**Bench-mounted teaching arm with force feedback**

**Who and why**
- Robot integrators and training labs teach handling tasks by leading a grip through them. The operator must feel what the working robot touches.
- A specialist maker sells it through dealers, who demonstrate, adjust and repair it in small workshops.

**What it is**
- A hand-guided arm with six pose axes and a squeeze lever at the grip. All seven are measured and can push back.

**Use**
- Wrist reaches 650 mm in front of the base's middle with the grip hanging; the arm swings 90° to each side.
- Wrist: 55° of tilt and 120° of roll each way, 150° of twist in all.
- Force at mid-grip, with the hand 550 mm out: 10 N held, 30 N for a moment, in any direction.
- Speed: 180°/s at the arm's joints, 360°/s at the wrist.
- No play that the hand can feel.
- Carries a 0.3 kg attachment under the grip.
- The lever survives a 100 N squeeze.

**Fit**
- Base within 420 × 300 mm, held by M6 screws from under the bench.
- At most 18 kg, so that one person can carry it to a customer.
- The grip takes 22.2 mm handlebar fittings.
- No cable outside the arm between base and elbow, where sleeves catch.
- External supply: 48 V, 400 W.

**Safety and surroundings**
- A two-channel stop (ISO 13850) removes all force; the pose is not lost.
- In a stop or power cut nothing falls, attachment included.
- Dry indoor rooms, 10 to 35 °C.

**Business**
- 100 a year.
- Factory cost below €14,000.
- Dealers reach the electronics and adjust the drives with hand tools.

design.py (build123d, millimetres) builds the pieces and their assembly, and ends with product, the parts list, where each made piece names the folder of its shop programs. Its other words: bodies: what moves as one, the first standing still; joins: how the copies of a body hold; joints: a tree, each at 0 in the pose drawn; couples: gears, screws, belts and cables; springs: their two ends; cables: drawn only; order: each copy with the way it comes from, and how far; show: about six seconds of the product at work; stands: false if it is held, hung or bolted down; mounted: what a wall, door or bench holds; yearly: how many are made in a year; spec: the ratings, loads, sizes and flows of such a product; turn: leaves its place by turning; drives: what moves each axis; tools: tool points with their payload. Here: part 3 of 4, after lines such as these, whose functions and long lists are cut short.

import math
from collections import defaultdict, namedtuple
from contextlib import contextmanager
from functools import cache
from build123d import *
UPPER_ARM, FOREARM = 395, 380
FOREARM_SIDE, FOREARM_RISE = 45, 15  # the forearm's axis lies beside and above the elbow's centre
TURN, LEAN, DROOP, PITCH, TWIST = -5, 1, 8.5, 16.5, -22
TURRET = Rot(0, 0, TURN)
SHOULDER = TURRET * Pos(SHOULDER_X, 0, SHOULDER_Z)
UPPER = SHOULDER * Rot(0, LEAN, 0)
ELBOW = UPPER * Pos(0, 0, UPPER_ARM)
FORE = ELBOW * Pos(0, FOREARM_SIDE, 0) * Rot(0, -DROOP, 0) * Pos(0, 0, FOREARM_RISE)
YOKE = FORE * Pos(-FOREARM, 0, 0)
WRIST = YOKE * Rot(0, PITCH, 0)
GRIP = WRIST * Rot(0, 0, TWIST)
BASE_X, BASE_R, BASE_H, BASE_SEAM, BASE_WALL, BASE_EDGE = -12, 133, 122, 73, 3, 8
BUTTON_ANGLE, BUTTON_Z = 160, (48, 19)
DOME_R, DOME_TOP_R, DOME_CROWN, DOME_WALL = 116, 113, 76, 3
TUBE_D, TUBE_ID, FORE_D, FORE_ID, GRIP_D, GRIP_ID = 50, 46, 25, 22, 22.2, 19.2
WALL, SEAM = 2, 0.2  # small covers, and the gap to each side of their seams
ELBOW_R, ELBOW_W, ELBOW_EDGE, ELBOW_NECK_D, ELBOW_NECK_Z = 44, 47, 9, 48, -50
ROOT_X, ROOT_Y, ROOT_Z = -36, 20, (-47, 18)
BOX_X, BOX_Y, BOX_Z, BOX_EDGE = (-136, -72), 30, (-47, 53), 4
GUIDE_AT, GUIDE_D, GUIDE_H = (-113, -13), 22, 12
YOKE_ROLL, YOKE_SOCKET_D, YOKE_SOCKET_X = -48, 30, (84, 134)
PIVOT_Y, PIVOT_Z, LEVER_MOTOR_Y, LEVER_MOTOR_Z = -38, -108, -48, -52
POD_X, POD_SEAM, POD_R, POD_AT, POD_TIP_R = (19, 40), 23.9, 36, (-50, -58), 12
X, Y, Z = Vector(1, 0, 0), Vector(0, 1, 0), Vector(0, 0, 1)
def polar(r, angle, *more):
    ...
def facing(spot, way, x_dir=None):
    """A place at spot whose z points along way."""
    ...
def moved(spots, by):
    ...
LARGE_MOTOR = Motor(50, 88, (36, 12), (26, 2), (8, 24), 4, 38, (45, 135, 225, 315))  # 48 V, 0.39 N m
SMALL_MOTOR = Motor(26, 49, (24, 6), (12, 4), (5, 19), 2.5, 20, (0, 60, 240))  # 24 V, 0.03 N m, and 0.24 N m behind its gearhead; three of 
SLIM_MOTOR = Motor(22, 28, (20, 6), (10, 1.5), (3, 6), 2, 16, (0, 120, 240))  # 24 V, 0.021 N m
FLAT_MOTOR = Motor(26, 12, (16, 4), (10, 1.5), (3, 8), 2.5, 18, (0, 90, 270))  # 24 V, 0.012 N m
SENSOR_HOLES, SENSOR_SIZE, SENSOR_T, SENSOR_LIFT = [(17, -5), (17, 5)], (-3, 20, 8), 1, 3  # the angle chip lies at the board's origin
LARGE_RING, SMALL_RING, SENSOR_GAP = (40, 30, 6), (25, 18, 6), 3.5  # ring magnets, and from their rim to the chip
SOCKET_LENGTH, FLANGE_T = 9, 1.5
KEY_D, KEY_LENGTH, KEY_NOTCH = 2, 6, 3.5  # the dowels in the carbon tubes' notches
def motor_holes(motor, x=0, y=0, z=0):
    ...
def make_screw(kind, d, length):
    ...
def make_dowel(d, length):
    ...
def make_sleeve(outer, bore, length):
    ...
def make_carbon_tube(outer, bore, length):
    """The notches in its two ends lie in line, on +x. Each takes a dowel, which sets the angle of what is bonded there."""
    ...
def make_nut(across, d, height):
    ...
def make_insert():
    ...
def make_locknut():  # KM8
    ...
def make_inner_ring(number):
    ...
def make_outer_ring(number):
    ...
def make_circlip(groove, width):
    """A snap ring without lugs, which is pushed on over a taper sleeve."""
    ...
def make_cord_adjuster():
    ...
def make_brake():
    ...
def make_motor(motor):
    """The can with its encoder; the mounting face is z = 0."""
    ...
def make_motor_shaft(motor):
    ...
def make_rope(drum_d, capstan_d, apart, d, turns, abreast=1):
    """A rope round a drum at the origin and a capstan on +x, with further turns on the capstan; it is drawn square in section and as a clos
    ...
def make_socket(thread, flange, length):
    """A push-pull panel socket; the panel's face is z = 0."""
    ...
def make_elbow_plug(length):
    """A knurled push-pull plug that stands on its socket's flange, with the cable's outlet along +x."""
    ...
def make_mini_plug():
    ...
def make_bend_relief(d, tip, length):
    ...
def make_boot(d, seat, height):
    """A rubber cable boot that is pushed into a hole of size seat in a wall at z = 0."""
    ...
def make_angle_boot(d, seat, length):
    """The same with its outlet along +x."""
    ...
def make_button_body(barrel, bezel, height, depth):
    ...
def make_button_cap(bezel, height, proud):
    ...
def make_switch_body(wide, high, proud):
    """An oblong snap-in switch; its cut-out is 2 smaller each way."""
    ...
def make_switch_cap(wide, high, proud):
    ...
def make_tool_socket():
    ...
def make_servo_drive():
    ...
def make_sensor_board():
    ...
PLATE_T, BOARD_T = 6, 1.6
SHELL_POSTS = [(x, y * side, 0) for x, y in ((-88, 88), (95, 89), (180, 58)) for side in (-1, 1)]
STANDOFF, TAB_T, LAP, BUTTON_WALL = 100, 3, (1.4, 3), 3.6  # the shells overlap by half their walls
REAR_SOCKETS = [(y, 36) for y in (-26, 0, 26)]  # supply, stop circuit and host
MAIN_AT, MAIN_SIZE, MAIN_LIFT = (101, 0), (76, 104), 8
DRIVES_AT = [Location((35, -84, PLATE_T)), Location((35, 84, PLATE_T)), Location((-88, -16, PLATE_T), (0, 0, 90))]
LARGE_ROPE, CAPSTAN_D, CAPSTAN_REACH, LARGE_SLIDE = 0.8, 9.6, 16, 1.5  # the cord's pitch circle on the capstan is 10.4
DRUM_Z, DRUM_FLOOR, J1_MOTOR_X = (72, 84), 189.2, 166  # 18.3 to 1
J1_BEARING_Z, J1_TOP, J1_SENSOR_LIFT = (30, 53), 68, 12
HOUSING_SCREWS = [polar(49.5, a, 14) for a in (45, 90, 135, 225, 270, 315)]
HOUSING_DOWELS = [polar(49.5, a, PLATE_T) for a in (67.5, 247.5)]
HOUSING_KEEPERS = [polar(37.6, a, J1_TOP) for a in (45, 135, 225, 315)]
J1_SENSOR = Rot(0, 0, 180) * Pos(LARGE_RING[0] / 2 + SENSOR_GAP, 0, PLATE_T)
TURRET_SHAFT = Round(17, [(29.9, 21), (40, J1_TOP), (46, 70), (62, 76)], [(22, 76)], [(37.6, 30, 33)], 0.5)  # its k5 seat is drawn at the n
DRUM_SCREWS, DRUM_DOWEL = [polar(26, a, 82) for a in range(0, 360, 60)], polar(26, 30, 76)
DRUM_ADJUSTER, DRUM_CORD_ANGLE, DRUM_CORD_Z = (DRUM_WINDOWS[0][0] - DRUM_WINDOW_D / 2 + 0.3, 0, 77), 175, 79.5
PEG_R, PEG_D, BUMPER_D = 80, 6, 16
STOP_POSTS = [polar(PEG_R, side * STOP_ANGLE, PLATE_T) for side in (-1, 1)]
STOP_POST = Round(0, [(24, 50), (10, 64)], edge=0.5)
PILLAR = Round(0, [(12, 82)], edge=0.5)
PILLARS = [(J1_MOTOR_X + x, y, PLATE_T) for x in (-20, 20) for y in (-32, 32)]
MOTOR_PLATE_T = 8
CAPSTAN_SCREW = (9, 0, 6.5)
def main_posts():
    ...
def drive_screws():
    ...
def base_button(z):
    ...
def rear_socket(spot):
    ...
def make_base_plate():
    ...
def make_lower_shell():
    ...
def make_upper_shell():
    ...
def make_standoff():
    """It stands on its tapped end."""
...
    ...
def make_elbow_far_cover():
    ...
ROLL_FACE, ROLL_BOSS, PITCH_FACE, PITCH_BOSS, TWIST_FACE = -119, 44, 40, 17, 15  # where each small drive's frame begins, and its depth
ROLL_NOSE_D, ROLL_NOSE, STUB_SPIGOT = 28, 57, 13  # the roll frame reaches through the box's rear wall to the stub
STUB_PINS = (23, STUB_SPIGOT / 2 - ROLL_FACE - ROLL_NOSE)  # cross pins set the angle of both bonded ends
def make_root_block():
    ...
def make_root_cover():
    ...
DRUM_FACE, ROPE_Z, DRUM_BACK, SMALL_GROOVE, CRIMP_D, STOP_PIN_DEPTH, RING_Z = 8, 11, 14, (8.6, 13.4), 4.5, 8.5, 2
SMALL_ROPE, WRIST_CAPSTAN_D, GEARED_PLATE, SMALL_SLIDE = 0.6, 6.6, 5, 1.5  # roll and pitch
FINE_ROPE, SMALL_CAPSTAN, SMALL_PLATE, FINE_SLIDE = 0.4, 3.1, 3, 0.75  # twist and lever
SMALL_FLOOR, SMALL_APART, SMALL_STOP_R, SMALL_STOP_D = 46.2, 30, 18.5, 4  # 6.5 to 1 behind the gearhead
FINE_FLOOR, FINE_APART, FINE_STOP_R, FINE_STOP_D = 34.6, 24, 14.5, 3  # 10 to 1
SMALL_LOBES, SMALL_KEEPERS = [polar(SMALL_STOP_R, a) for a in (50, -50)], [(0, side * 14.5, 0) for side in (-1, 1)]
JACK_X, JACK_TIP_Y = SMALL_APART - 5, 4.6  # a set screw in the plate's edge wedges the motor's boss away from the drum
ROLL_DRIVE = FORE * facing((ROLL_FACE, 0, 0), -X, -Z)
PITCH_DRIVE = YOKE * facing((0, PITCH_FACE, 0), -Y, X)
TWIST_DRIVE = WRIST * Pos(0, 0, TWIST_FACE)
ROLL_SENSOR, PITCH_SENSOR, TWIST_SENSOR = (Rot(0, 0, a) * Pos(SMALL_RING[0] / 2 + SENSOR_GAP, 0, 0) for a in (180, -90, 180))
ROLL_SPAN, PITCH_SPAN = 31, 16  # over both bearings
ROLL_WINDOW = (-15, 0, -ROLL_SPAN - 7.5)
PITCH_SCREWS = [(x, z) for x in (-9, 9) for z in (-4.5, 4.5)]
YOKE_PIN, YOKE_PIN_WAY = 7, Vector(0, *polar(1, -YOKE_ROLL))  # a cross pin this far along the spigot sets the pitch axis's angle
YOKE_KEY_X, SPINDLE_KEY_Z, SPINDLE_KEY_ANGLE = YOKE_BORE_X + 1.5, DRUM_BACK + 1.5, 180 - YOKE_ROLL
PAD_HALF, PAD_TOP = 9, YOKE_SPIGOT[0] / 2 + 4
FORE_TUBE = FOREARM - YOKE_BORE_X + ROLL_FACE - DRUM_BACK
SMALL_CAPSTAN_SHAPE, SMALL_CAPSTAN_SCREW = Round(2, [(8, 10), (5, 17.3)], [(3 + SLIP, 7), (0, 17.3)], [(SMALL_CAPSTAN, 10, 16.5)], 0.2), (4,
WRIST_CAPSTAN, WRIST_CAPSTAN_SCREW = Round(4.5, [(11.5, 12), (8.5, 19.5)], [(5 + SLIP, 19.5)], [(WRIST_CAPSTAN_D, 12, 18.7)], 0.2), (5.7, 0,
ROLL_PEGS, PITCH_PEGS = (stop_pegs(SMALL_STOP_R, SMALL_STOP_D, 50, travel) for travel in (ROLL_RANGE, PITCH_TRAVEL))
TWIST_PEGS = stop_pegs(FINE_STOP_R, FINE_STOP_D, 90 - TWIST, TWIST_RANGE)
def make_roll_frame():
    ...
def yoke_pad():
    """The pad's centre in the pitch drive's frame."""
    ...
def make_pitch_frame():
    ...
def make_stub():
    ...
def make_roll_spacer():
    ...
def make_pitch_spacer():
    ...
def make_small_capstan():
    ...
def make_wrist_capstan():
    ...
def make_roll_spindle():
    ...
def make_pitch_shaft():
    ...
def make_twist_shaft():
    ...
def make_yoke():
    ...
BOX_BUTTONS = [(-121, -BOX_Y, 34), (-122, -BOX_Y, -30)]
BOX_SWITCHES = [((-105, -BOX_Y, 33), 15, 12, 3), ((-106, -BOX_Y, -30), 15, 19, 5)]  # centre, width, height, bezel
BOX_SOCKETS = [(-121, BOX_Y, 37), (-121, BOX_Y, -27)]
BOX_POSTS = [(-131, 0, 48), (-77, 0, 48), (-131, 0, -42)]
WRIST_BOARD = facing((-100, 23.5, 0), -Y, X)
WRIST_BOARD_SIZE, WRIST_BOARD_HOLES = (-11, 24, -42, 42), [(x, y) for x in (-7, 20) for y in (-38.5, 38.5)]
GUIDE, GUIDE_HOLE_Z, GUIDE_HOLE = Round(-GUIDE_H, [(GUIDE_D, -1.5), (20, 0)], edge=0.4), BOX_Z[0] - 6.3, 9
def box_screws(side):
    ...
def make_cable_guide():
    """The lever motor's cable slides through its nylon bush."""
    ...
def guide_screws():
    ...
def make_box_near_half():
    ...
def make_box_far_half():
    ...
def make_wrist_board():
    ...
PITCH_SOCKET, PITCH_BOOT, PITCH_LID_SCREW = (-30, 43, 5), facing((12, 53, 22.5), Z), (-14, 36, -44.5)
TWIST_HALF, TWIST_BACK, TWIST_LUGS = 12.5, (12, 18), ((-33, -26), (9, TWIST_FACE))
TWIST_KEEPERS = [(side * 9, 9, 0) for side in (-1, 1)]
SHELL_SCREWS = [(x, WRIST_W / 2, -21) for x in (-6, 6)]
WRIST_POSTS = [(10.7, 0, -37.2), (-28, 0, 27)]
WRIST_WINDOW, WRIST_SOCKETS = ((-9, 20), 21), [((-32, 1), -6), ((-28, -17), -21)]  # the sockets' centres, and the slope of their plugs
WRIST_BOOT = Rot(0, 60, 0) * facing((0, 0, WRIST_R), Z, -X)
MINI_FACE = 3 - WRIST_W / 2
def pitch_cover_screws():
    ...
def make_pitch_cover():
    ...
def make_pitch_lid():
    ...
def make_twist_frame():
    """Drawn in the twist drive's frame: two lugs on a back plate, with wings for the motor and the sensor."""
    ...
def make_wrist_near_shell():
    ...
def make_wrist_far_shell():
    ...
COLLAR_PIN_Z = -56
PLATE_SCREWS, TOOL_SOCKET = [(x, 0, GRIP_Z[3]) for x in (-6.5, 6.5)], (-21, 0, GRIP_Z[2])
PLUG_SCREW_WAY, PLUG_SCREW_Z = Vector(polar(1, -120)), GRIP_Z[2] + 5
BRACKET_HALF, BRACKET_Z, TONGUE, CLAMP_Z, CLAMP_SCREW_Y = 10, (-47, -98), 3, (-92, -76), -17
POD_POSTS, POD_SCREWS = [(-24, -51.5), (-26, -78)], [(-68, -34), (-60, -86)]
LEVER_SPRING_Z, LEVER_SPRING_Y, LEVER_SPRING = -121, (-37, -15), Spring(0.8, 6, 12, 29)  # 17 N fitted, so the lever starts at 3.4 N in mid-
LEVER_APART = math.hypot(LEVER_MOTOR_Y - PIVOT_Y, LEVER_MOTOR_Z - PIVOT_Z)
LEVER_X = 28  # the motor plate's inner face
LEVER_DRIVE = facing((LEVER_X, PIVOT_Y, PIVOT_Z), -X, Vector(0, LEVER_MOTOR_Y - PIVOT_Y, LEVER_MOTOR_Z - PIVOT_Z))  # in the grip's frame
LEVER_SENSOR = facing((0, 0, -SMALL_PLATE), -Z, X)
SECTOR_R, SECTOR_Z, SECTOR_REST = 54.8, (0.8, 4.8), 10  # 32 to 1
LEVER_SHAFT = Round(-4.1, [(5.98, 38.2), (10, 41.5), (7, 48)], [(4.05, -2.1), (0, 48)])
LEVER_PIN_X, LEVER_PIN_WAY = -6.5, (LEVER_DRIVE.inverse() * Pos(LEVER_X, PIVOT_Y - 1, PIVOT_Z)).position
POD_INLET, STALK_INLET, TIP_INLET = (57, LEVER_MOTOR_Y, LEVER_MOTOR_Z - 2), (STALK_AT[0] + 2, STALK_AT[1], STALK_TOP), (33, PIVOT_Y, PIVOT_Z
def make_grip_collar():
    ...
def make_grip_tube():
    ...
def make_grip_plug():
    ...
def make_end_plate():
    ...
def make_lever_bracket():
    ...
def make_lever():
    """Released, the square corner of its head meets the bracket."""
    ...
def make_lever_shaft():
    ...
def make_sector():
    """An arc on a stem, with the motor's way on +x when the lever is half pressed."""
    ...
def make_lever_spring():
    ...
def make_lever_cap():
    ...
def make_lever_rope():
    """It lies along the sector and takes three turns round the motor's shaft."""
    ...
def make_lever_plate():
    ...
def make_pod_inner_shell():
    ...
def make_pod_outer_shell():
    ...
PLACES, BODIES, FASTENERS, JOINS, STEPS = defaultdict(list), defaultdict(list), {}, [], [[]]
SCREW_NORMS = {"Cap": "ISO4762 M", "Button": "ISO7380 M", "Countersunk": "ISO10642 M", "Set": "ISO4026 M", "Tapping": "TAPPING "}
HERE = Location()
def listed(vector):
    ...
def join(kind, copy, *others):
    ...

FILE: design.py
class Site:
    """A frame on one of the bodies. What is fitted in it is listed with the way it comes from."""

    def __init__(self, body, frame=HERE):
        self.body, self.frame = body, frame

    def at(self, place):
        return Site(self.body, self.frame * place)

    def on(self, body):
        return Site(body, self.frame)

    def point(self, *spot):
        return listed((self.frame * Pos(*spot)).position)

    def way(self, way):
        return listed((self.frame * facing((0, 0, 0), way)).z_axis.direction)

    def place(self, piece, place=HERE):
        PLACES[piece].append(self.frame * place)
        BODIES[self.body].append(f"{piece}-{len(PLACES[piece])}")
        return BODIES[self.body][-1]

    def step(self, copies, way=None, travel=0):
        STEPS[-1].append({"put": copies} | ({"from": self.way(way), "travel": travel} if travel else {}))
        return copies

    def fit(self, piece, place=HERE, way=None, travel=0):
        return self.step([self.place(piece, place)], way, travel)[0]

    def fit_all(self, piece, spots, way, travel, z=None):
        return self.step([self.place(piece, facing(spot, z or way)) for spot in spots], way, travel)

    def lower(self, piece, way, aside, height):
        """It comes down from height beside its place, and is then pushed in."""
        STEPS[-1].append({"put": [self.place(piece)], "path": [listed(Vector(self.way(way)) * aside), listed(Z * height)]})

    def wind(self, piece, place=HERE):
        STEPS[-1].append({"put": [self.place(piece, place)], "in_place": "wound"})

    @contextmanager
    def group(self, name, way, travel):
        STEPS.append([])
        yield
        steps = STEPS.pop()
        STEPS[-1].append({"group": name, "steps": steps})
        self.step([f"@{name}"], way, travel)

    def screws(self, kind, d, length, spots, way, reach=2):
        """Screws in metal go in with medium thread lock."""
        piece = f"{kind} screw {d}x{length}"
        FASTENERS[piece] = {"bought": f"{SCREW_NORMS[kind]}{d}x{length}", "finish": "blackened steel"}
        return self.fit_all(piece, spots, way, length + reach)

    def dowels(self, d, length, tips, way, *into, hard=False):
        piece = f"{'Hardened dowel' if hard else 'Dowel'} {d}x{length}"
        hardened = {"bought": f"hardened dowel pin {d} m6 x {length}, steel, ISO 8734", "material": "hardened steel, 60 HRC", "finish": "ground steel", "grams": round(0.00617 * d * d * length, 2)}
        FASTENERS[piece] = hardened if hard else {"bought": f"ISO2338 {d}x{length}"}
        return [join("press", pin, *into) for pin in self.fit_all(piece, tips, way, length + 2)]

    def cross_pin(self, d, length, tip, way, *through):
        """A coiled pin with chamfered ends, which draws two holes that were drilled apart into line."""
        piece = f"Coiled pin {d}x{length}"
        FASTENERS[piece] = {"bought": f"coiled spring pin {d} x {length}, heavy duty, ISO 8748", "material": "spring steel", "finish": "blackened steel", "grams": round(0.0046 * d * d * length, 2)}
        join("press", self.fit(piece, facing(tip, way), way, length + 2), *through)

    def bearing(self, number, z, shaft_body, way, travel):
        """The outer ring stays on this body, and the inner one turns with the shaft's."""
        return self.step([self.place(f"Outer ring {number}", Pos(0, 0, z)), self.on(shaft_body).place(f"Inner ring {number}", Pos(0, 0, z))], way, travel)

    def motor(self, size, rotor_body):
        return self.step([self.place(f"{size} motor"), self.on(rotor_body).place(f"{size} motor shaft")] + ([self.place("Brake")] if size == "Large" else []))

    def sensor(self, lift=SENSOR_LIFT, screw=8, chip_up=False):
        holes = [(x, y, 0) for x, y in SENSOR_HOLES]
        self.fit_all(f"Spacer 2x{lift}", holes, Z, lift + 2)
        self.fit("Sensor board", Pos(0, 0, lift + SENSOR_T * chip_up) * Rot(180 * chip_up, 0, 0), Z, 20)
        self.screws("Cap", 2, screw, moved(holes, Z * (lift + SENSOR_T)), Z)

    def button(self, name, wall, nut, nut_height):
        self.step([self.place(f"{name} body"), self.place(f"{name} cap")], Z, 35)
        if nut:
            self.fit(nut, Pos(0, 0, -wall - nut_height), -Z, 28 if nut_height > 2 else 13)

    def socket(self, wall, piece="Socket", nut="Socket nut"):
        self.fit(piece, HERE, Z, 12)
        self.fit(nut, Pos(0, 0, -wall - 2), -Z, 13)


def seat(shaft, *bearings):
    """Only the outer rings of the thin bearings are pressed. The shaft slides into the inner ones with retaining compound, so no force passes the balls."""
    join("glue", shaft, *(inner for _, inner in bearings))


def motor_with_capstan(site, size, rotor_body):
    """The capstan is bonded on the shaft, and its set screw bears on the flat."""
    piece, m, length, spot = {"Large": ("Capstan", 3, 6, CAPSTAN_SCREW), "Small": ("Wrist capstan", 3, 4, WRIST_CAPSTAN_SCREW), "Slim": ("Small capstan", 2, 3, SMALL_CAPSTAN_SCREW)}[size]
    shaft = site.motor(size, rotor_body)[1]
    join("glue", site.on(rotor_body).fit(piece, HERE, Z, 25), shaft)
    site.on(rotor_body).screws("Set", m, length, [spot], X)


def small_motor(site, size, motor, apart, plate, rotor_body):
    with site.group(f"{rotor_body} unit", -Z, 80):
        motor_with_capstan(site.at(Pos(apart, 0, -plate)), size, rotor_body)
    site.screws("Cap", motor.screw, 2 * plate, motor_holes(motor, apart), Z)


def rope_pulley(site, name, way, travel):
    """A pulley with its rope block; way is given in the pulley's frame."""
    block = site.at(facing((0, 0, 0), -Y, X))
    with site.group(name, way, travel):
        pulley = site.fit("Pulley")
        block.fit("Rope block", HERE, Z, 12)
        block.screws("Set", 3, 5, [(x, 0, NOTCH_FLOOR + 5) for x in ROPE_JACKS], Z)
    return pulley


def spring_pin(site):
    site.fit("Spring pin", HERE, Z, 5)
    site.fit("Spring roller", Pos(0, 0, SPRING_Y - ANCHOR_Y[1]), Z, 10)
    site.screws("Button", 5, 6, [(0, 0, SPRING_PIN.outside[-1][1])], Z)


def small_drum(site, piece, pegs, peg_d):
    drum = site.fit(piece)
    site.dowels(peg_d, 8, moved(pegs, -Z * 0.5), -Z, drum)
    join("glue", site.fit("Small ring magnet", Pos(0, 0, RING_Z), -Z, 85), drum)
    return drum


def small_drive(site, name, body, frame, shaft, span, sensor, pegs, angle=0):
    """The roll and the pitch drive are built alike."""
    housing = site.fit(frame)
    rear = site.bearing("6802", -span, body, Z, span + 2)
    site.fit(f"{name.capitalize()} spacer", Pos(0, 0, 5 - span), Z, span)
    front = site.bearing("6802", -5, body, Z, 8)
    join("press", housing, rear[0], front[0])
    site.fit_all("Flanged screw 3x5", SMALL_KEEPERS, Z, 7)  # their flanges lie on the outer ring and hold the shaft in
    site.dowels(SMALL_STOP_D, 16, [(*SMALL_LOBES[0], -STOP_PIN_DEPTH)], Z, housing, hard=True)
    site.at(sensor).sensor(screw=6)
    small_motor(site, "Small", SMALL_MOTOR, SMALL_APART, GEARED_PLATE, f"{name} rotor")
    with site.group(f"{name} shaft", Z, 55):
        drum = small_drum(site.on(body).at(Rot(0, 0, angle)), shaft, pegs, SMALL_STOP_D)
    seat(drum, rear, front)
    site.on(body).fit("Circlip 15", Pos(0, 0, -span - 1.05), -Z, 30)
    site.wind("Small rope", Pos(0, 0, ROPE_Z))
    site.screws("Set", 3, 10, [(JACK_X, JACK_TIP_Y + 10, -GEARED_PLATE / 2)], Y)
    return housing, drum


def tube_end(site, holder):
    site.dowels(3, 12, [(*END_DOWEL, -6)], Z, holder)
    with site.group(f"tube end on the {holder[:-2].lower()}", Z, 10):
        end = site.fit("Tube end")
        site.dowels(KEY_D, KEY_LENGTH, [Vector(END_KEY) + Z * KEY_LENGTH], -Z, end)
    site.screws("Cap", 4, 16, [(x, y, 7) for x, y in END_SCREWS], Z, 100)
    return end


base, turret, cheeks, upper, elbow = Site("base"), Site("turret", TURRET), Site("turret", SHOULDER), Site("upper arm", UPPER), Site("upper arm", ELBOW)
fore, yoke, wrist, grip = Site("forearm", FORE), Site("yoke", YOKE), Site("wrist", WRIST), Site("grip", GRIP)
J1_MOTOR = facing((J1_MOTOR_X, 0, PLATE_T + PILLAR.outside[0][1] + MOTOR_PLATE_T), -Z, X)
SIDES = {"shoulder": cheeks, "elbow": cheeks.at(Rot(0, 0, 180))}
NEAR_WHEEL = UPPER * Rot(0, CRANK_REST, 0) * facing((0, 0, 0), -Y, -Z)
FAR_WHEEL = UPPER * Rot(0, ELBOW_CRANK_REST - DROOP - 90, 0) * facing((0, 0, 0), Y, -Z)
ANCHORS = {name: cheeks.at(facing((x, side * ANCHOR_Y[1], ANCHOR_Z), Y * side, X)) for side, (name, x) in zip((-1, 1), ANCHOR_X.items())}
ALONG_Y = facing((0, 0, 0), Y, X)
SPRING_ENDS, SPRING_LENGTHS = {}, {}

def build_base():
    plate = base.fit("Base plate")
    base.dowels(4, 12, moved(HOUSING_DOWELS, -Z * 5), Z, plate)
    base.at(J1_SENSOR).sensor(J1_SENSOR_LIFT, 16, chip_up=True)
    with base.group("turret bearing", Z, 40):
        housing = base.fit("Turret housing")
        lower = base.bearing("7008", J1_BEARING_Z[0], "turret", Z, 42)
        base.fit("Outer spacer", Pos(0, 0, J1_BEARING_Z[1] - 8), Z, 30)
        turret.fit("Inner spacer", Pos(0, 0, J1_BEARING_Z[1] - 8), Z, 30)
        higher = base.bearing("7008", J1_BEARING_Z[1], "turret", Z, 20)
        join("press", housing, lower[0], higher[0])
        base.screws("Button", 5, 8, HOUSING_KEEPERS, Z)
        shaft = turret.fit("Turret shaft", HERE, Z, 60)
        join("press", shaft, lower[1], higher[1])
        turret.fit("Locknut", Pos(0, 0, J1_BEARING_Z[0] - 9), -Z, 30)
        join("glue", turret.fit("Large ring magnet", Pos(0, 0, TURRET_SHAFT.outside[0][1] - LARGE_RING[2]), -Z, 20), shaft)
        turret.dowels(4, 12, [Vector(DRUM_DOWEL) - Z * 5.5], Z, shaft)
    base.screws("Cap", 5, 14, HOUSING_SCREWS, Z)
    stops = base.fit_all("Stop post", STOP_POSTS, Z, 20)
    base.screws("Countersunk", 6, 16, moved(STOP_POSTS, -Z * PLATE_T), -Z)
    for stop, bumper in zip(stops, base.fit_all("Turret bumper", moved(STOP_POSTS, Z * STOP_POST.outside[0][1]), Z, 20)):
        join("glue", bumper, stop)
    base.fit_all("Pillar", PILLARS, Z, 20)
    base.screws("Countersunk", 5, 16, moved(PILLARS, -Z * PLATE_T), -Z)
    base.step([base.place("Servo drive", at) for at in DRIVES_AT], Z, 80)
    base.screws("Cap", 3, 8, moved(drive_screws(), Z * 3), Z)
    base.fit_all("Spacer 3x8", main_posts(), Z, 20)
    base.fit("Main board", Pos(*MAIN_AT, PLATE_T + MAIN_LIFT), Z, 90)
    base.screws("Cap", 3, 14, moved(main_posts(), Z * (MAIN_LIFT + BOARD_T)), Z)
    with base.group("lower shell", Z, 100):
        base.fit("Lower shell")
        for z, name in zip(BUTTON_Z, ("Power button", "Enable button")):
            base.at(base_button(z)).button(name, BUTTON_WALL, "Base button nut", 3)
        for spot, piece in zip(REAR_SOCKETS, ("Supply socket", "Stop socket", "Host socket")):
            base.at(rear_socket(spot)).socket(BASE_WALL, piece)
    with base.group("turret drive", Z, 40):
        base.fit("Motor plate", J1_MOTOR * Rot(180, 0, 0) * Pos(0, 0, -MOTOR_PLATE_T))
        with base.group("turret rotor unit", Z, 30):
            motor_with_capstan(base.at(J1_MOTOR), "Large", "turret rotor")
        base.at(J1_MOTOR).screws("Button", 4, 16, motor_holes(LARGE_MOTOR, z=MOTOR_PLATE_T), Z)  # the cord runs under their low heads
    base.screws("Cap", 5, 16, [(x, y, J1_MOTOR.position.Z) for x, y, _ in PILLARS], Z)


def build_turret():
    with turret.group("turret frame", Z, 30):
        drum = turret.fit("Turret drum")
        turret.fit("Cord adjuster", facing(DRUM_ADJUSTER, X), X, 6)
        turret.dowels(PEG_D, 24, [(PEG_R, 0, DRUM_Z[1])], -Z, drum, hard=True)
        turret.dowels(4, 16, moved(cheek_feet(FOOT_DOWELS), -Z * 10), Z, drum)
        plates = [side.fit("Cheek", HERE, Z, 10) for side in SIDES.values()]
        turret.screws("Cap", 4, 16, moved(cheek_feet(FOOT_SCREWS), -Z * 6.5), -Z)
    turret.screws("Cap", 5, 12, DRUM_SCREWS, Z)
    base.wind("Turret rope", Pos(0, 0, sum(DRUM_Z) / 2))
    bearings = []
    for (name, side), cheek, body in zip(SIDES.items(), plates, ("upper arm", "elbow wheel")):
        with side.group(f"{name} rotor unit", Y, 140):
            motor_with_capstan(side.at(SIDE_MOTOR), "Large", f"{name} rotor")
        side.at(SIDE_MOTOR).screws("Button", 4, 16, motor_holes(LARGE_MOTOR, z=CHEEK_Y[1] - CHEEK_Y[0]), Z)
        bearings.append(side.at(facing((0, 0, 0), -Y)).bearing("6804", CHEEK_Y[0], body, -Z, 12))
        join("press", cheek, bearings[-1][0])
    for name, anchor in ANCHORS.items():
        with anchor.group(f"{name} anchor", Z, 20):
            anchor.fit("Spring anchor")
            spring_pin(anchor)
            anchor.screws("Countersunk", 5, 20, [(0, 0, ANCHOR_Y[0] - ANCHOR_Y[1])], -Z)
    turret.screws("Cap", 4, 35, moved(anchor_screws(), Z * ANCHOR_H), Z, 140)
    for side in SIDES.values():
        side.at(J2_SENSOR).sensor()
    stop = cheeks.at(facing((0, -CHEEK_Y[1], -SHOULDER_STOP_R), -Y))
    stop.fit("Shoulder stop", HERE, Z, 5)
    stop.screws("Countersunk", 5, 16, [(0, 0, CHEEK_Y[0] - CHEEK_Y[1])], -Z)
    join("glue", stop.fit("Shoulder bumper", Pos(0, 0, SHOULDER_STOP.outside[0][1]), Z, 16), "Shoulder stop-1")
    for side, liner in zip(SIDES.values(), ("Near liner", "Far liner")):
        turret.fit(liner, HERE, Z, 120)
        side.screws("Tapping", 2.9, 19, [(x, -CHEEK_Y[1], z) for x, z in LINER_SCREWS], -Y)
    return bearings


def build_shoulder(near_bearing, far_bearing):
    near, far = Site("upper arm", NEAR_WHEEL), Site("elbow wheel", FAR_WHEEL)
    for side in (near, far):
        side.fit("Shaft spacer", Pos(0, 0, HUB_Y + 0.05), -Z, 12)
    with upper.group("hub", Z, 130):
        hub = upper.fit("Shoulder hub")
        inner = far.on("upper arm").bearing("6904", HUB_BEARING_Y[0], "elbow wheel", Z, 28)
        far.on("upper arm").fit("Hub spacer", Pos(0, 0, HUB_BEARING_Y[0] + 9), Z, 20)
        outer = far.on("upper arm").bearing("6904", HUB_BEARING_Y[1], "elbow wheel", Z, 12)
        join("press", hub, inner[0], outer[0])
        lower_end = tube_end(upper.at(Pos(0, 0, HUB_TOP)), hub)
    clocked = far.at(Rot(0, 0, PULLEY_ANGLE))
    pulley = rope_pulley(clocked, "lower pulley", Vector(polar(1, DROOP)), 150)
    shafts = []
    for side, piece in ((near, "Shoulder shaft"), (far, "Drive shaft")):
        with side.group(piece.lower(), Z, 70):
            shafts.append(side.fit(piece))
            join("glue", side.fit("Large ring magnet", Pos(0, 0, SHAFT_END[1][1]), Z, 16), shafts[-1])  # flush with the collar's inner face
            side.dowels(4, 10, moved(WHEEL_DOWELS, -Z * 10.5), Z, shafts[-1], hard=True)
    seat(shafts[0], near_bearing)
    seat(shafts[1], far_bearing, inner, outer)
    upper.cross_pin(5, 50, (25, HUB_PIN_Y, 0), -X, hub, shafts[0])
    clocked.cross_pin(4, 32, (-16, 0, 0), X, pulley, shafts[1])
    for (name, side), wheel, spring in zip(SIDES.items(), (near, far), (SHOULDER_SPRING, ELBOW_SPRING)):
        with wheel.group(f"{name} wheel", Z, 30):
            wheel.fit("Wheel")
            wheel.fit("Cord adjuster", facing((0, 0.1 - WHEEL_RIM / 2, WHEEL_CORD_Z[0]), Y), Y, 6)
            spring_pin(wheel.at(Pos(CRANK_R, 0, ANCHOR_Y[1])))
            wheel.screws("Button", 5, 12, [(CRANK_R, 0, WHEEL_WEB)], -Z)
        wheel.screws("Button", 4, 10, WHEEL_SCREWS, Z)
        side.wind("Wheel rope", facing((0, -CHEEK_Y[0] - CAPSTAN_REACH, 0), -Y, (J2_MOTOR[0], 0, J2_MOTOR[1])))
        low, high = Vector(ANCHORS[name].point(0, 0, SPRING_Y - ANCHOR_Y[1])), Vector(wheel.point(CRANK_R, 0, SPRING_Y))
        way, out, beyond = (high - low).normalized(), Vector(wheel.way(Z)), (SPRING_ROLLER.grooves[0][0] + spring.wire) / 2
        SPRING_ENDS[name], SPRING_LENGTHS[name] = (listed(low - way * 2 * beyond), listed(high)), (high - low).length + 2 * beyond  # the pull acts at the crank pin's centre, so what both eyes reach beyond their pins counts at the anchor
        Site("turret").fit(f"{name.capitalize()} spring", facing(low - way * beyond, way, out.cross(way)), out, 40)
    join("glue", upper.fit("Upper tube", Pos(0, 0, HUB_TOP + 4), Z, 110), lower_end)


def build_elbow():
    axis, turning = elbow.at(ALONG_Y), Site("forearm", ELBOW * Rot(0, -DROOP, 0) * ALONG_Y)
    with elbow.group("elbow fork", Z, 110):
        fork = elbow.fit("Elbow fork")
        near, far = (axis.bearing("6902", y, "forearm", Z, 30) for y in (FORK_Y[0] + 1, FORK_GAP))
        join("press", fork, near[0], far[0])
        elbow.screws("Button", 3, 6, FORK_KEEPERS, Y)
        pulley = rope_pulley(turning, "upper pulley", X, 50)
        shaft = turning.fit("Elbow shaft", HERE, Z, 32)
        seat(shaft, near, far)
        turning.cross_pin(4, 32, (-16, 0, 0), X, pulley, shaft)
        turning.fit("Circlip 15", Pos(0, 0, FORK_Y[0] - 0.05), -Z, 6)
        join("glue", turning.fit("Disc magnet", Pos(0, 0, ELBOW_SHAFT.start), -Z, 6), shaft)
        elbow.at(J3_SENSOR).sensor()
        join("glue", tube_end(elbow.at(Pos(0, 0, ELBOW_NECK_Z) * Rot(180, 0, 0)), fork), "Upper tube-1")
    for y in LOOP_LANES:
        upper.wind("Loop rope", facing((0, y, 0), Y, Z))  # the two runs of a lane are drawn as one loop, without their ferrules
    for side in (upper, upper.at(Rot(0, 0, 180))):
        side.lower("Pulley guard", X, 40, 130)
        side.screws("Button", 3, 8, [(GUARD_R[1], 0, GUARD_SCREW_Z)], X)
    elbow.fit("Elbow near cover", HERE, -Y, 30)
    elbow.screws("Cap", 2, 8, moved(NEAR_COVER_SCREWS, -Y * 2), -Y, 10)
    elbow.fit("Elbow far cover", HERE, Y, 65)
    elbow.screws("Cap", 3, 8, moved(FAR_COVER_SCREWS, Y * 3), Y, 10)
    for half in (turret.at(Rot(0, 0, 180)), turret):
        half.fit("Dome half", HERE, Y, 125)
        half.screws("Tapping", 2.9, 9.5, moved(DOME_SCREWS, Y * (DOME_LUG + DOME_WALL)), Y)
    with base.group("upper shell", Z, 680):  # for service it slides up the arm, which bares boards, drives and the dome's screws
        shell = base.fit("Upper shell")
        join("press", shell, *base.fit_all("Insert", moved(SHELL_POSTS, Z * (PLATE_T + TAB_T + STANDOFF)), -Z, 10))  # they are melted in
        base.fit_all("Standoff", moved(SHELL_POSTS, Z * (PLATE_T + TAB_T)), -Z, 10, Z)
    base.screws("Countersunk", 4, 16, SHELL_POSTS, -Z)
    with fore.group("root", Y, 60):
        block = fore.fit("Root block")
        fore.dowels(ELBOW_STOP_D, 40, [(ELBOW_STOP_R, 17 - BLOCK_Y, -FOREARM_RISE)], -Y, block, hard=True)
    fore.cross_pin(4, 24, (0, 0, -12 - FOREARM_RISE), Z, block, shaft)
    with fore.group("forearm", -X, 22):
        build_forearm()
    join("glue", "Stub-1", block)
    fore.cross_pin(4, 32, (-STUB_PINS[0], 0, -17), Z, block, "Stub-1")
    with fore.group("root cover", Y, 45):
        fore.fit("Root cover")
        fore.at(facing(ROOT_SOCKET, -Z)).socket(WALL)
    fore.screws("Countersunk", 3, 10, moved(ROOT_SCREWS, Y * (ROOT_Y - BLOCK_Y)), Y)


def build_forearm():
    drive = Site("forearm", ROLL_DRIVE)
    frame, spindle = small_drive(drive, "roll", "yoke", "Roll frame", "Roll spindle", ROLL_SPAN, ROLL_SENSOR, ROLL_PEGS)
    stub = join("glue", fore.fit("Stub", facing((0, 0, 0), -X, Z), X, 16), frame)
    fore.cross_pin(4, ROLL_NOSE_D, (-STUB_PINS[1], 0, -ROLL_NOSE_D / 2), Z, frame, stub)
    join("glue", drive.fit("Cable bush", facing(ROLL_WINDOW, X), -X, 8), frame)
    keyed = drive.on("yoke").at(Rot(0, 0, SPINDLE_KEY_ANGLE))
    keyed.dowels(KEY_D, KEY_LENGTH, [(FORE_D / 2 - KEY_LENGTH, 0, SPINDLE_KEY_Z)], X, spindle)
    tube = join("glue", keyed.fit("Forearm tube", Pos(0, 0, DRUM_BACK), Z, 55), spindle)
    with fore.group("far half of the box", Y, 45):
        fore.fit("Box far half")
        for spot, piece in zip(BOX_SOCKETS, ("Lever socket", "Socket")):
            fore.at(facing(spot, Y)).socket(WALL, piece)
        board = fore.at(WRIST_BOARD)
        board.fit("Wrist board", HERE, Z, 30)
        board.screws("Tapping", 2.2, 6.5, [(x, y, BOARD_T) for x, y in WRIST_BOARD_HOLES], Z)
    with fore.group("near half of the box", -Y, 45):
        fore.fit("Box near half")
        guide = fore.fit("Cable guide", Pos(*GUIDE_AT, BOX_Z[0]), -Z, 5)
        join("glue", fore.fit("Guide bush", facing((GUIDE_AT[0] - GUIDE_D / 2, GUIDE_AT[1], GUIDE_HOLE_Z), X), -X, 36), guide)
        fore.screws("Button", 3, 8, guide_screws(), Z)
        for spot, name in zip(BOX_BUTTONS, ("Green button", "Amber button")):
            fore.at(facing(spot, -Y)).button(name, WALL, "Box button nut", 2)
        for (spot, *_), name in zip(BOX_SWITCHES, ("Rocker", "Red button")):
            fore.at(facing(spot, -Y, X)).button(name, WALL, None, 0)
            join("snap", f"{name} body-1", "Box near half-1")
    fore.screws("Tapping", 2.2, 9.5, moved(BOX_POSTS, Y * 3), Y, 30)
    fore.screws("Button", 3, 8, box_screws(-1) + box_screws(1), X)
    with yoke.group("yoke", -X, 45):
        rolled = yoke.at(Rot(YOKE_ROLL, 0, 0))
        rolled.dowels(KEY_D, KEY_LENGTH, [(YOKE_KEY_X, 0, YOKE_SOCKET_D / 2 - KEY_LENGTH)], Z, rolled.fit("Yoke"))
        yoke.fit("Socket", facing((YOKE_SOCKET_X[0], 0, 0), -X), -X, 16)
    join("glue", "Yoke-1", tube)


def build_wrist():
    drive, twist = Site("yoke", PITCH_DRIVE), Site("wrist", TWIST_DRIVE)
    with drive.group("pitch drive", -X, 20):
        frame, _ = small_drive(drive, "pitch", "wrist", "Pitch frame", "Pitch shaft", PITCH_SPAN, PITCH_SENSOR, PITCH_PEGS, -PITCH)
    join("glue", frame, "Yoke-1")
    x, y, z = yoke_pad()
    drive.cross_pin(4, 2 * PAD_HALF, (x - YOKE_PIN, y, z - PAD_HALF), Z, frame, "Yoke-1")
    with yoke.group("pitch cover", Y, 65):
        cover = yoke.fit("Pitch cover")
        yoke.at(facing(PITCH_SOCKET, -X)).socket(WALL)
        join("snap", yoke.fit("Pitch boot", PITCH_BOOT, Z, 8), cover)
    yoke.screws("Button", 3, 10, pitch_cover_screws(), Y)
    yoke.fit("Pitch lid", HERE, -Y, 25)
    yoke.screws("Tapping", 2.9, 9.5, [PITCH_LID_SCREW], -Z)
    with wrist.group("twist drive", -Y, 20):
        frame = twist.fit("Twist frame")
        high = twist.bearing("6801", -5, "grip", Z, 8)
        twist.screws("Button", 3, 6, TWIST_KEEPERS, Z)
        twist.dowels(FINE_STOP_D, 16, [(0, FINE_STOP_R, -STOP_PIN_DEPTH)], Z, frame, hard=True)
        twist.at(TWIST_SENSOR).sensor(screw=6)
        small_motor(twist, "Slim", SLIM_MOTOR, FINE_APART, SMALL_PLATE, "twist rotor")
        turning = grip.at(Pos(0, 0, TWIST_FACE))
        with turning.group("twist shaft", Z, 90):
            shaft = small_drum(turning, "Twist shaft", TWIST_PEGS, FINE_STOP_D)
        turning.fit("Circlip 12", Pos(0, 0, -6.05), -Z, 75)  # up the shaft, through the lower lug's empty seat
        low = twist.bearing("6800", TWIST_LUGS[0][0] - TWIST_FACE, "grip", -Z, 36)
        join("press", frame, high[0], low[0])
        seat(shaft, high, low)
        twist.wind("Fine rope", Pos(0, 0, ROPE_Z))
        wrist.fit("Wrist far shell", HERE, Y, 45)
        wrist.screws("Countersunk", 3, 8, SHELL_SCREWS, Y)
    wrist.screws("Cap", 3, 12, [(x, TWIST_BACK[0], z) for x, z in PITCH_SCREWS], -Y, 20)
    join("snap", wrist.fit("Wrist boot", WRIST_BOOT, -Y, 20), "Wrist far shell-1")
    with wrist.group("near shell", -Y, 45):
        wrist.fit("Wrist near shell")
        for (x, z), _ in WRIST_SOCKETS:
            wrist.at(facing((x, MINI_FACE, z), -Y)).socket(WALL, "Mini socket", "Mini socket nut")
    for spot, side in zip(WRIST_POSTS, (-1, 1)):
        wrist.screws("Tapping", 2.2, 9.5, [Vector(spot) + Y * side * 3], Y * side, 20)


def build_grip():
    collar = grip.fit("Grip collar", HERE, -Z, 35)
    grip.cross_pin(3, 30, (0, 11, COLLAR_PIN_Z), -Y, collar, "Twist shaft-1")
    tube = join("glue", grip.fit("Grip tube", HERE, -Z, 30), collar)
    drive, lever = grip.at(LEVER_DRIVE), grip.on("lever")
    turning = drive.on("lever")
    with grip.group("lever unit", -Z, 200):
        bracket = grip.fit("Lever bracket")
        join("press", grip.fit("Bush 6x6", facing((-TONGUE, PIVOT_Y, PIVOT_Z), X), -X, 15), bracket)
        grip.fit("Lever spring", facing((0, LEVER_SPRING_Y[0], LEVER_SPRING_Z), Y), -Y, 10)
        blade = lever.fit("Lever", HERE, Vector(0, -1, -0.3), 30)
        shaft = turning.fit("Lever shaft", HERE, Z, 50)
        lever.cross_pin(2, 16, (LEVER_PIN_X, PIVOT_Y + 8, PIVOT_Z), -Y, blade, shaft)
        turning.fit("Lever cap", HERE, -Z, 26)
        grip.fit("Pod inner shell", HERE, X, 25)
        sector = turning.at(Rot(0, 0, SECTOR_REST))
        sector.cross_pin(2, 14, (0, -7, sum(SECTOR_Z) / 2), Y, sector.fit("Sector", HERE, -Z, 12), shaft)
        join("glue", turning.fit("Disc magnet", Pos(0, 0, LEVER_SHAFT.start), -Z, 6), shaft)
        with drive.group("lever drive", -Z, 20):
            plate = drive.fit("Lever plate")
            join("press", drive.fit("Bush 6x3", Pos(0, 0, -SMALL_PLATE), Z, 6), plate)
            with drive.group("lever rotor unit", -Z, 14):
                drive.at(Pos(LEVER_APART, 0, -SMALL_PLATE)).motor("Flat", "lever rotor")
            drive.screws("Button", 2.5, 6, motor_holes(FLAT_MOTOR, LEVER_APART), Z)
            drive.at(LEVER_SENSOR).sensor(screw=6)
        grip.screws("Tapping", 2.9, 32, [(LEVER_X + SMALL_PLATE, y, z) for y, z in POD_POSTS], X)
        drive.wind("Lever rope")
        pod = grip.fit("Pod outer shell", HERE, X, 30)
        join("glue", grip.fit("Cable bush", facing(POD_INLET, -X), X, 8), pod)
        grip.screws("Tapping", 2.2, 13, [(POD_X[0], y, z) for y, z in POD_SCREWS], -X)
    grip.screws("Cap", 4, 35, [(-21, CLAMP_SCREW_Y, sum(CLAMP_Z) / 2)], -X)
    grip.fit("Clamp nut", facing((BRACKET_HALF, CLAMP_SCREW_Y, sum(CLAMP_Z) / 2), X), X, 5)
    join("clamp", bracket, tube)
    with grip.group("end plate", -Z, 20):
        grip.fit("End plate")
        grip.fit("Grip plug", HERE, Z, 5)
        grip.screws("Cap", 3, 16, PLATE_SCREWS, -Z)
        grip.fit("Tool socket", Pos(TOOL_SOCKET), Z, 10)
    grip.screws("Button", 2.5, 6, [PLUG_SCREW_WAY * GRIP_D / 2 + Z * PLUG_SCREW_Z], PLUG_SCREW_WAY)


PLUG_LENGTHS = {"Short plug": 22, "Long plug": 40, "Lever plug": 40}
PLUGS = {"root": ("Short plug", fore.at(facing(ROOT_SOCKET, -Z, -X))),
         "box in": ("Long plug", fore.at(facing(BOX_SOCKETS[1], Y, (1, 0, -1)))),
         "box out": ("Lever plug", fore.at(facing(BOX_SOCKETS[0], Y, (1, 0, -1)))),
         "yoke": ("Short plug", yoke.at(facing((YOKE_SOCKET_X[0], 0, 0), -X, (0, 0.8, -0.6)))),
         "pitch": ("Long plug", yoke.at(facing(PITCH_SOCKET, -X, (0, -0.2, 1))))}
MINI_PLUGS = [wrist.at(facing((x, MINI_FACE, z), -Y, X) * Rot(0, 0, -slope)) for (x, z), slope in WRIST_SOCKETS]


def plug_in():
    def socket_at(site, piece):
        return next(f"{piece}-{k}" for k, at in enumerate(PLACES[piece], 1) if (at.position - site.frame.position).length < 1)

    for piece, site in PLUGS.values():
        join("snap", site.fit(piece, Pos(0, 0, FLANGE_T), Z, 7), socket_at(site, "Lever socket" if piece == "Lever plug" else "Socket"))
    for site in MINI_PLUGS:
        plug, _ = site.step([site.place("Mini plug", Pos(0, 0, FLANGE_T)), site.place("Bend relief", facing((20, 0, FLANGE_T + 5.2), X))], Z, 7)
        join("snap", plug, socket_at(site, "Mini socket"))


build_base()
build_shoulder(*build_turret())
build_elbow()
build_wrist()
build_grip()
plug_in()

if __name__ == "__main__":
    assembly = Compound(children=[
        *[at * make_base_plate() for at in PLACES["Base plate"]],  # Base plate
        *[at * make_sleeve(4, 2.2, J1_SENSOR_LIFT) for at in PLACES["Spacer 2x12"]],  # Spacer 2x12
        *[at * make_sensor_board() for at in PLACES["Sensor board"]],  # Sensor board
        *[at * make_turret_housing() for at in PLACES["Turret housing"]],  # Turret housing
        *[at * make_outer_ring("7008") for at in PLACES["Outer ring 7008"]],  # Outer ring 7008
        *[at * make_inner_ring("7008") for at in PLACES["Inner ring 7008"]],  # Inner ring 7008
        *[at * make_outer_spacer() for at in PLACES["Outer spacer"]],  # Outer spacer
        *[at * make_inner_spacer() for at in PLACES["Inner spacer"]],  # Inner spacer
        *[at * make_turret_shaft() for at in PLACES["Turret shaft"]],  # Turret shaft
        *[at * make_locknut() for at in PLACES["Locknut"]],  # Locknut
        *[at * make_sleeve(*LARGE_RING) for at in PLACES["Large ring magnet"]],  # Large ring magnet
        *[at * make_stop_post() for at in PLACES["Stop post"]],  # Stop post
        *[at * make_sleeve(BUMPER_D, 10.05, 14) for at in PLACES["Turret bumper"]],  # Turret bumper
        *[at * make_pillar() for at in PLACES["Pillar"]],  # Pillar
        *[at * make_servo_drive() for at in PLACES["Servo drive"]],  # Servo drive
        *[at * make_sleeve(6, 3.2, MAIN_LIFT) for at in PLACES["Spacer 3x8"]],  # Spacer 3x8
        *[at * make_main_board() for at in PLACES["Main board"]],  # Main board
        *[at * make_lower_shell() for at in PLACES["Lower shell"]],  # Lower shell
        *[at * make_button_body(19, 22, 2, 28) for at in PLACES["Power button body"]],  # Power button body
        *[at * make_button_cap(22, 2, 0) for at in PLACES["Power button cap"]],  # Power button cap
        *[at * make_nut(22, 19, 3) for at in PLACES["Base button nut"]],  # Base button nut
        *[at * make_button_body(19, 22, 2, 28) for at in PLACES["Enable button body"]],  # Enable button body
        *[at * make_button_cap(22, 2, 0) for at in PLACES["Enable button cap"]],  # Enable button cap
        *[at * make_socket(12, 14, SOCKET_LENGTH) for at in PLACES["Socket"]],  # Socket
        *[at * make_socket(12, 14, SOCKET_LENGTH) for at in PLACES["Supply socket"]],  # Supply socket
        *[at * make_socket(12, 14, SOCKET_LENGTH) for at in PLACES["Stop socket"]],  # Stop socket
        *[at * make_socket(12, 14, SOCKET_LENGTH) for at in PLACES["Host socket"]],  # Host socket
        *[at * make_socket(12, 14, SOCKET_LENGTH) for at in PLACES["Lever socket"]],  # Lever socket
        *[at * make_nut(14, 12, 2) for at in PLACES["Socket nut"]],  # Socket nut
        *[at * make_motor_plate() for at in PLACES["Motor plate"]],  # Motor plate
        *[at * make_motor(LARGE_MOTOR) for at in PLACES["Large motor"]],  # Large motor
        *[at * make_motor_shaft(LARGE_MOTOR) for at in PLACES["Large motor shaft"]],  # Large motor shaft
        *[at * make_brake() for at in PLACES["Brake"]],  # Brake
        *[at * make_capstan() for at in PLACES["Capstan"]],  # Capstan
        *[at * make_turret_drum() for at in PLACES["Turret drum"]],  # Turret drum
        *[at * make_cord_adjuster() for at in PLACES["Cord adjuster"]],  # Cord adjuster
        *[at * make_cheek() for at in PLACES["Cheek"]],  # Cheek
        *[at * make_rope(DRUM_FLOOR, CAPSTAN_D, J1_MOTOR_X, LARGE_ROPE, 4) for at in PLACES["Turret rope"]],  # Turret rope
        *[at * make_outer_ring("6804") for at in PLACES["Outer ring 6804"]],  # Outer ring 6804
        *[at * make_inner_ring("6804") for at in PLACES["Inner ring 6804"]],  # Inner ring 6804
        *[at * make_sleeve(4, 2.2, SENSOR_LIFT) for at in PLACES["Spacer 2x3"]],  # Spacer 2x3
        *[at * make_shoulder_stop() for at in PLACES["Shoulder stop"]],  # Shoulder stop
        *[at * make_sleeve(SHOULDER_BUMPER, 10.05, 12) for at in PLACES["Shoulder bumper"]],  # Shoulder bumper
        *[at * make_near_liner() for at in PLACES["Near liner"]],  # Near liner
        *[at * make_far_liner() for at in PLACES["Far liner"]],  # Far liner
        *[at * make_shaft_spacer() for at in PLACES["Shaft spacer"]],  # Shaft spacer
        *[at * make_shoulder_hub() for at in PLACES["Shoulder hub"]],  # Shoulder hub
        *[at * make_outer_ring("6904") for at in PLACES["Outer ring 6904"]],  # Outer ring 6904
        *[at * make_inner_ring("6904") for at in PLACES["Inner ring 6904"]],  # Inner ring 6904
        *[at * make_hub_spacer() for at in PLACES["Hub spacer"]],  # Hub spacer
        *[at * make_tube_end() for at in PLACES["Tube end"]],  # Tube end
        *[at * make_pulley() for at in PLACES["Pulley"]],  # Pulley
        *[at * make_rope_block() for at in PLACES["Rope block"]],  # Rope block
        *[at * make_shoulder_shaft() for at in PLACES["Shoulder shaft"]],  # Shoulder shaft
        *[at * make_drive_shaft() for at in PLACES["Drive shaft"]],  # Drive shaft

        *[at * make_wheel() for at in PLACES["Wheel"]],  # Wheel
        *[at * make_spring_pin() for at in PLACES["Spring pin"]],  # Spring pin
        *[at * make_spring_roller() for at in PLACES["Spring roller"]],  # Spring roller
        *[at * make_rope(WHEEL_FLOOR, CAPSTAN_D, J2_APART, LARGE_ROPE, 4) for at in PLACES["Wheel rope"]],  # Wheel rope
        *[at * make_spring_anchor() for at in PLACES["Spring anchor"]],  # Spring anchor
        *[at * make_shoulder_spring() for at in PLACES["Shoulder spring"]],  # Shoulder spring
        *[at * make_elbow_spring() for at in PLACES["Elbow spring"]],  # Elbow spring
        *[at * make_carbon_tube(TUBE_D, TUBE_ID, UPPER_TUBE) for at in PLACES["Upper tube"]],  # Upper tube
        *[at * make_elbow_fork() for at in PLACES["Elbow fork"]],  # Elbow fork
        *[at * make_outer_ring("6902") for at in PLACES["Outer ring 6902"]],  # Outer ring 6902
        *[at * make_inner_ring("6902") for at in PLACES["Inner ring 6902"]],  # Inner ring 6902
        *[at * make_elbow_shaft() for at in PLACES["Elbow shaft"]],  # Elbow shaft
        *[at * make_circlip(14.3, 1.75) for at in PLACES["Circlip 15"]],  # Circlip 15
        *[at * make_dowel(4, 2) for at in PLACES["Disc magnet"]],  # Disc magnet
        *[at * make_rope(PULLEY_FLOOR, PULLEY_FLOOR, UPPER_ARM, LOOP_ROPE, 0, 2) for at in PLACES["Loop rope"]],  # Loop rope
        *[at * make_pulley_guard() for at in PLACES["Pulley guard"]],  # Pulley guard
        *[at * make_elbow_near_cover() for at in PLACES["Elbow near cover"]],  # Elbow near cover
        *[at * make_elbow_far_cover() for at in PLACES["Elbow far cover"]],  # Elbow far cover
        *[at * make_dome_half() for at in PLACES["Dome half"]],  # Dome half
        *[at * make_upper_shell() for at in PLACES["Upper shell"]],  # Upper shell
        *[at * make_insert() for at in PLACES["Insert"]],  # Insert
        *[at * make_standoff() for at in PLACES["Standoff"]],  # Standoff
        *[at * make_root_block() for at in PLACES["Root block"]],  # Root block
        *[at * make_roll_frame() for at in PLACES["Roll frame"]],  # Roll frame
        *[at * make_outer_ring("6802") for at in PLACES["Outer ring 6802"]],  # Outer ring 6802
        *[at * make_inner_ring("6802") for at in PLACES["Inner ring 6802"]],  # Inner ring 6802
        *[at * make_roll_spacer() for at in PLACES["Roll spacer"]],  # Roll spacer
        *[at * make_motor(SMALL_MOTOR) for at in PLACES["Small motor"]],  # Small motor
        *[at * make_motor_shaft(SMALL_MOTOR) for at in PLACES["Small motor shaft"]],  # Small motor shaft
        *[at * make_wrist_capstan() for at in PLACES["Wrist capstan"]],  # Wrist capstan
        *[at * make_small_capstan() for at in PLACES["Small capstan"]],  # Small capstan
        *[at * make_roll_spindle() for at in PLACES["Roll spindle"]],  # Roll spindle
        *[at * make_sleeve(*SMALL_RING) for at in PLACES["Small ring magnet"]],  # Small ring magnet
        *[at * make_rope(SMALL_FLOOR, WRIST_CAPSTAN_D, SMALL_APART, SMALL_ROPE, 3) for at in PLACES["Small rope"]],  # Small rope
        *[at * make_stub() for at in PLACES["Stub"]],  # Stub
        *[at * make_sleeve(9.95, 7, 4) for at in PLACES["Cable bush"]],  # Cable bush
        *[at * make_carbon_tube(FORE_D, FORE_ID, FORE_TUBE) for at in PLACES["Forearm tube"]],  # Forearm tube
        *[at * make_box_far_half() for at in PLACES["Box far half"]],  # Box far half
        *[at * make_wrist_board() for at in PLACES["Wrist board"]],  # Wrist board
        *[at * make_box_near_half() for at in PLACES["Box near half"]],  # Box near half
        *[at * make_cable_guide() for at in PLACES["Cable guide"]],  # Cable guide
        *[at * make_sleeve(GUIDE_HOLE - 0.05, 8, GUIDE_D) for at in PLACES["Guide bush"]],  # Guide bush
        *[at * make_button_body(10, 15, 6, 14) for at in PLACES["Green button body"]],  # Green button body
        *[at * make_button_cap(15, 6, 3) for at in PLACES["Green button cap"]],  # Green button cap
        *[at * make_nut(13, 10, 2) for at in PLACES["Box button nut"]],  # Box button nut
        *[at * make_button_body(10, 15, 6, 14) for at in PLACES["Amber button body"]],  # Amber button body
        *[at * make_button_cap(15, 6, 3) for at in PLACES["Amber button cap"]],  # Amber button cap
        *[at * make_switch_body(*BOX_SWITCHES[0][1:]) for at in PLACES["Rocker body"]],  # Rocker body
        *[at * make_switch_cap(*BOX_SWITCHES[0][1:]) for at in PLACES["Rocker cap"]],  # Rocker cap
        *[at * make_switch_body(*BOX_SWITCHES[1][1:]) for at in PLACES["Red button body"]],  # Red button body
        *[at * make_switch_cap(*BOX_SWITCHES[1][1:]) for at in PLACES["Red button cap"]],  # Red button cap
        *[at * make_yoke() for at in PLACES["Yoke"]],  # Yoke
        *[at * make_root_cover() for at in PLACES["Root cover"]],  # Root cover
        *[at * make_pitch_frame() for at in PLACES["Pitch frame"]],  # Pitch frame
        *[at * make_pitch_spacer() for at in PLACES["Pitch spacer"]],  # Pitch spacer
        *[at * make_pitch_shaft() for at in PLACES["Pitch shaft"]],  # Pitch shaft
        *[at * make_pitch_cover() for at in PLACES["Pitch cover"]],  # Pitch cover
        *[at * make_boot(14, 11, 12) for at in PLACES["Pitch boot"]],  # Pitch boot
        *[at * make_pitch_lid() for at in PLACES["Pitch lid"]],  # Pitch lid
        *[at * make_twist_frame() for at in PLACES["Twist frame"]],  # Twist frame
        *[at * make_outer_ring("6801") for at in PLACES["Outer ring 6801"]],  # Outer ring 6801
        *[at * make_inner_ring("6801") for at in PLACES["Inner ring 6801"]],  # Inner ring 6801
        *[at * make_outer_ring("6800") for at in PLACES["Outer ring 6800"]],  # Outer ring 6800
        *[at * make_inner_ring("6800") for at in PLACES["Inner ring 6800"]],  # Inner ring 6800
        *[at * make_motor(SLIM_MOTOR) for at in PLACES["Slim motor"]],  # Slim motor
        *[at * make_motor_shaft(SLIM_MOTOR) for at in PLACES["Slim motor shaft"]],  # Slim motor shaft
        *[at * make_twist_shaft() for at in PLACES["Twist shaft"]],  # Twist shaft
        *[at * make_circlip(11.5, 1.3) for at in PLACES["Circlip 12"]],  # Circlip 12
        *[at * make_rope(FINE_FLOOR, SMALL_CAPSTAN, FINE_APART, FINE_ROPE, 5) for at in PLACES["Fine rope"]],  # Fine rope
        *[at * make_wrist_far_shell() for at in PLACES["Wrist far shell"]],  # Wrist far shell
        *[at * make_angle_boot(10, 9, 20) for at in PLACES["Wrist boot"]],  # Wrist boot
        *[at * make_wrist_near_shell() for at in PLACES["Wrist near shell"]],  # Wrist near shell
        *[at * make_socket(7, 10, 9) for at in PLACES["Mini socket"]],  # Mini socket
        *[at * make_nut(9, 7, 2) for at in PLACES["Mini socket nut"]],  # Mini socket nut
        *[at * make_grip_collar() for at in PLACES["Grip collar"]],  # Grip collar
        *[at * make_grip_tube() for at in PLACES["Grip tube"]],  # Grip tube
        *[at * make_lever_bracket() for at in PLACES["Lever bracket"]],  # Lever bracket
        *[at * make_sleeve(8, 6.02, 2 * TONGUE) for at in PLACES["Bush 6x6"]],  # Bush 6x6
        *[at * make_lever_spring() for at in PLACES["Lever spring"]],  # Lever spring
        *[at * make_lever() for at in PLACES["Lever"]],  # Lever
        *[at * make_lever_shaft() for at in PLACES["Lever shaft"]],  # Lever shaft
        *[at * make_lever_cap() for at in PLACES["Lever cap"]],  # Lever cap
        *[at * make_pod_inner_shell() for at in PLACES["Pod inner shell"]],  # Pod inner shell
        *[at * make_sector() for at in PLACES["Sector"]],  # Sector
        *[at * make_lever_plate() for at in PLACES["Lever plate"]],  # Lever plate
        *[at * make_sleeve(8, 6.02, SMALL_PLATE) for at in PLACES["Bush 6x3"]],  # Bush 6x3
        *[at * make_motor(FLAT_MOTOR) for at in PLACES["Flat motor"]],  # Flat motor
        *[at * make_motor_shaft(FLAT_MOTOR) for at in PLACES["Flat motor shaft"]],  # Flat motor shaft
        *[at * make_lever_rope() for at in PLACES["Lever rope"]],  # Lever rope
        *[at * make_pod_outer_shell() for at in PLACES["Pod outer shell"]],  # Pod outer shell
        *[at * make_nut(7, 4, 3.2) for at in PLACES["Clamp nut"]],  # Clamp nut
        *[at * make_end_plate() for at in PLACES["End plate"]],  # End plate
        *[at * make_grip_plug() for at in PLACES["Grip plug"]],  # Grip plug
        *[at * make_tool_socket() for at in PLACES["Tool socket"]],  # Tool socket
        *[at * make_elbow_plug(PLUG_LENGTHS["Short plug"]) for at in PLACES["Short plug"]],  # Short plug
        *[at * make_elbow_plug(PLUG_LENGTHS["Long plug"]) for at in PLACES["Long plug"]],  # Long plug
        *[at * make_elbow_plug(PLUG_LENGTHS["Lever plug"]) for at in PLACES["Lever plug"]],  # Lever plug
        *[at * make_mini_plug() for at in PLACES["Mini plug"]],  # Mini plug
        *[at * make_bend_relief(7.2, 4.6, 36) for at in PLACES["Bend relief"]],  # Bend relief
        *[at * make_screw("Button", 2.5, 6) for at in PLACES["Button screw 2.5x6"]],  # Button screw 2.5x6
        *[at * make_screw("Button", 3, 10) for at in PLACES["Button screw 3x10"]],  # Button screw 3x10
        *[at * make_screw("Button", 3, 6) for at in PLACES["Button screw 3x6"]],  # Button screw 3x6
        *[at * make_screw("Button", 3, 8) for at in PLACES["Button screw 3x8"]],  # Button screw 3x8
        *[at * make_screw("Button", 4, 10) for at in PLACES["Button screw 4x10"]],  # Button screw 4x10
        *[at * make_screw("Button", 4, 16) for at in PLACES["Button screw 4x16"]],  # Button screw 4x16
        *[at * make_screw("Button", 5, 12) for at in PLACES["Button screw 5x12"]],  # Button screw 5x12
        *[at * make_screw("Button", 5, 6) for at in PLACES["Button screw 5x6"]],  # Button screw 5x6
        *[at * make_screw("Button", 5, 8) for at in PLACES["Button screw 5x8"]],  # Button screw 5x8
        *[at * make_screw("Cap", 2.5, 10) for at in PLACES["Cap screw 2.5x10"]],  # Cap screw 2.5x10
        *[at * make_screw("Cap", 2, 16) for at in PLACES["Cap screw 2x16"]],  # Cap screw 2x16
        *[at * make_screw("Cap", 2, 6) for at in PLACES["Cap screw 2x6"]],  # Cap screw 2x6
        *[at * make_screw("Cap", 2, 8) for at in PLACES["Cap screw 2x8"]],  # Cap screw 2x8
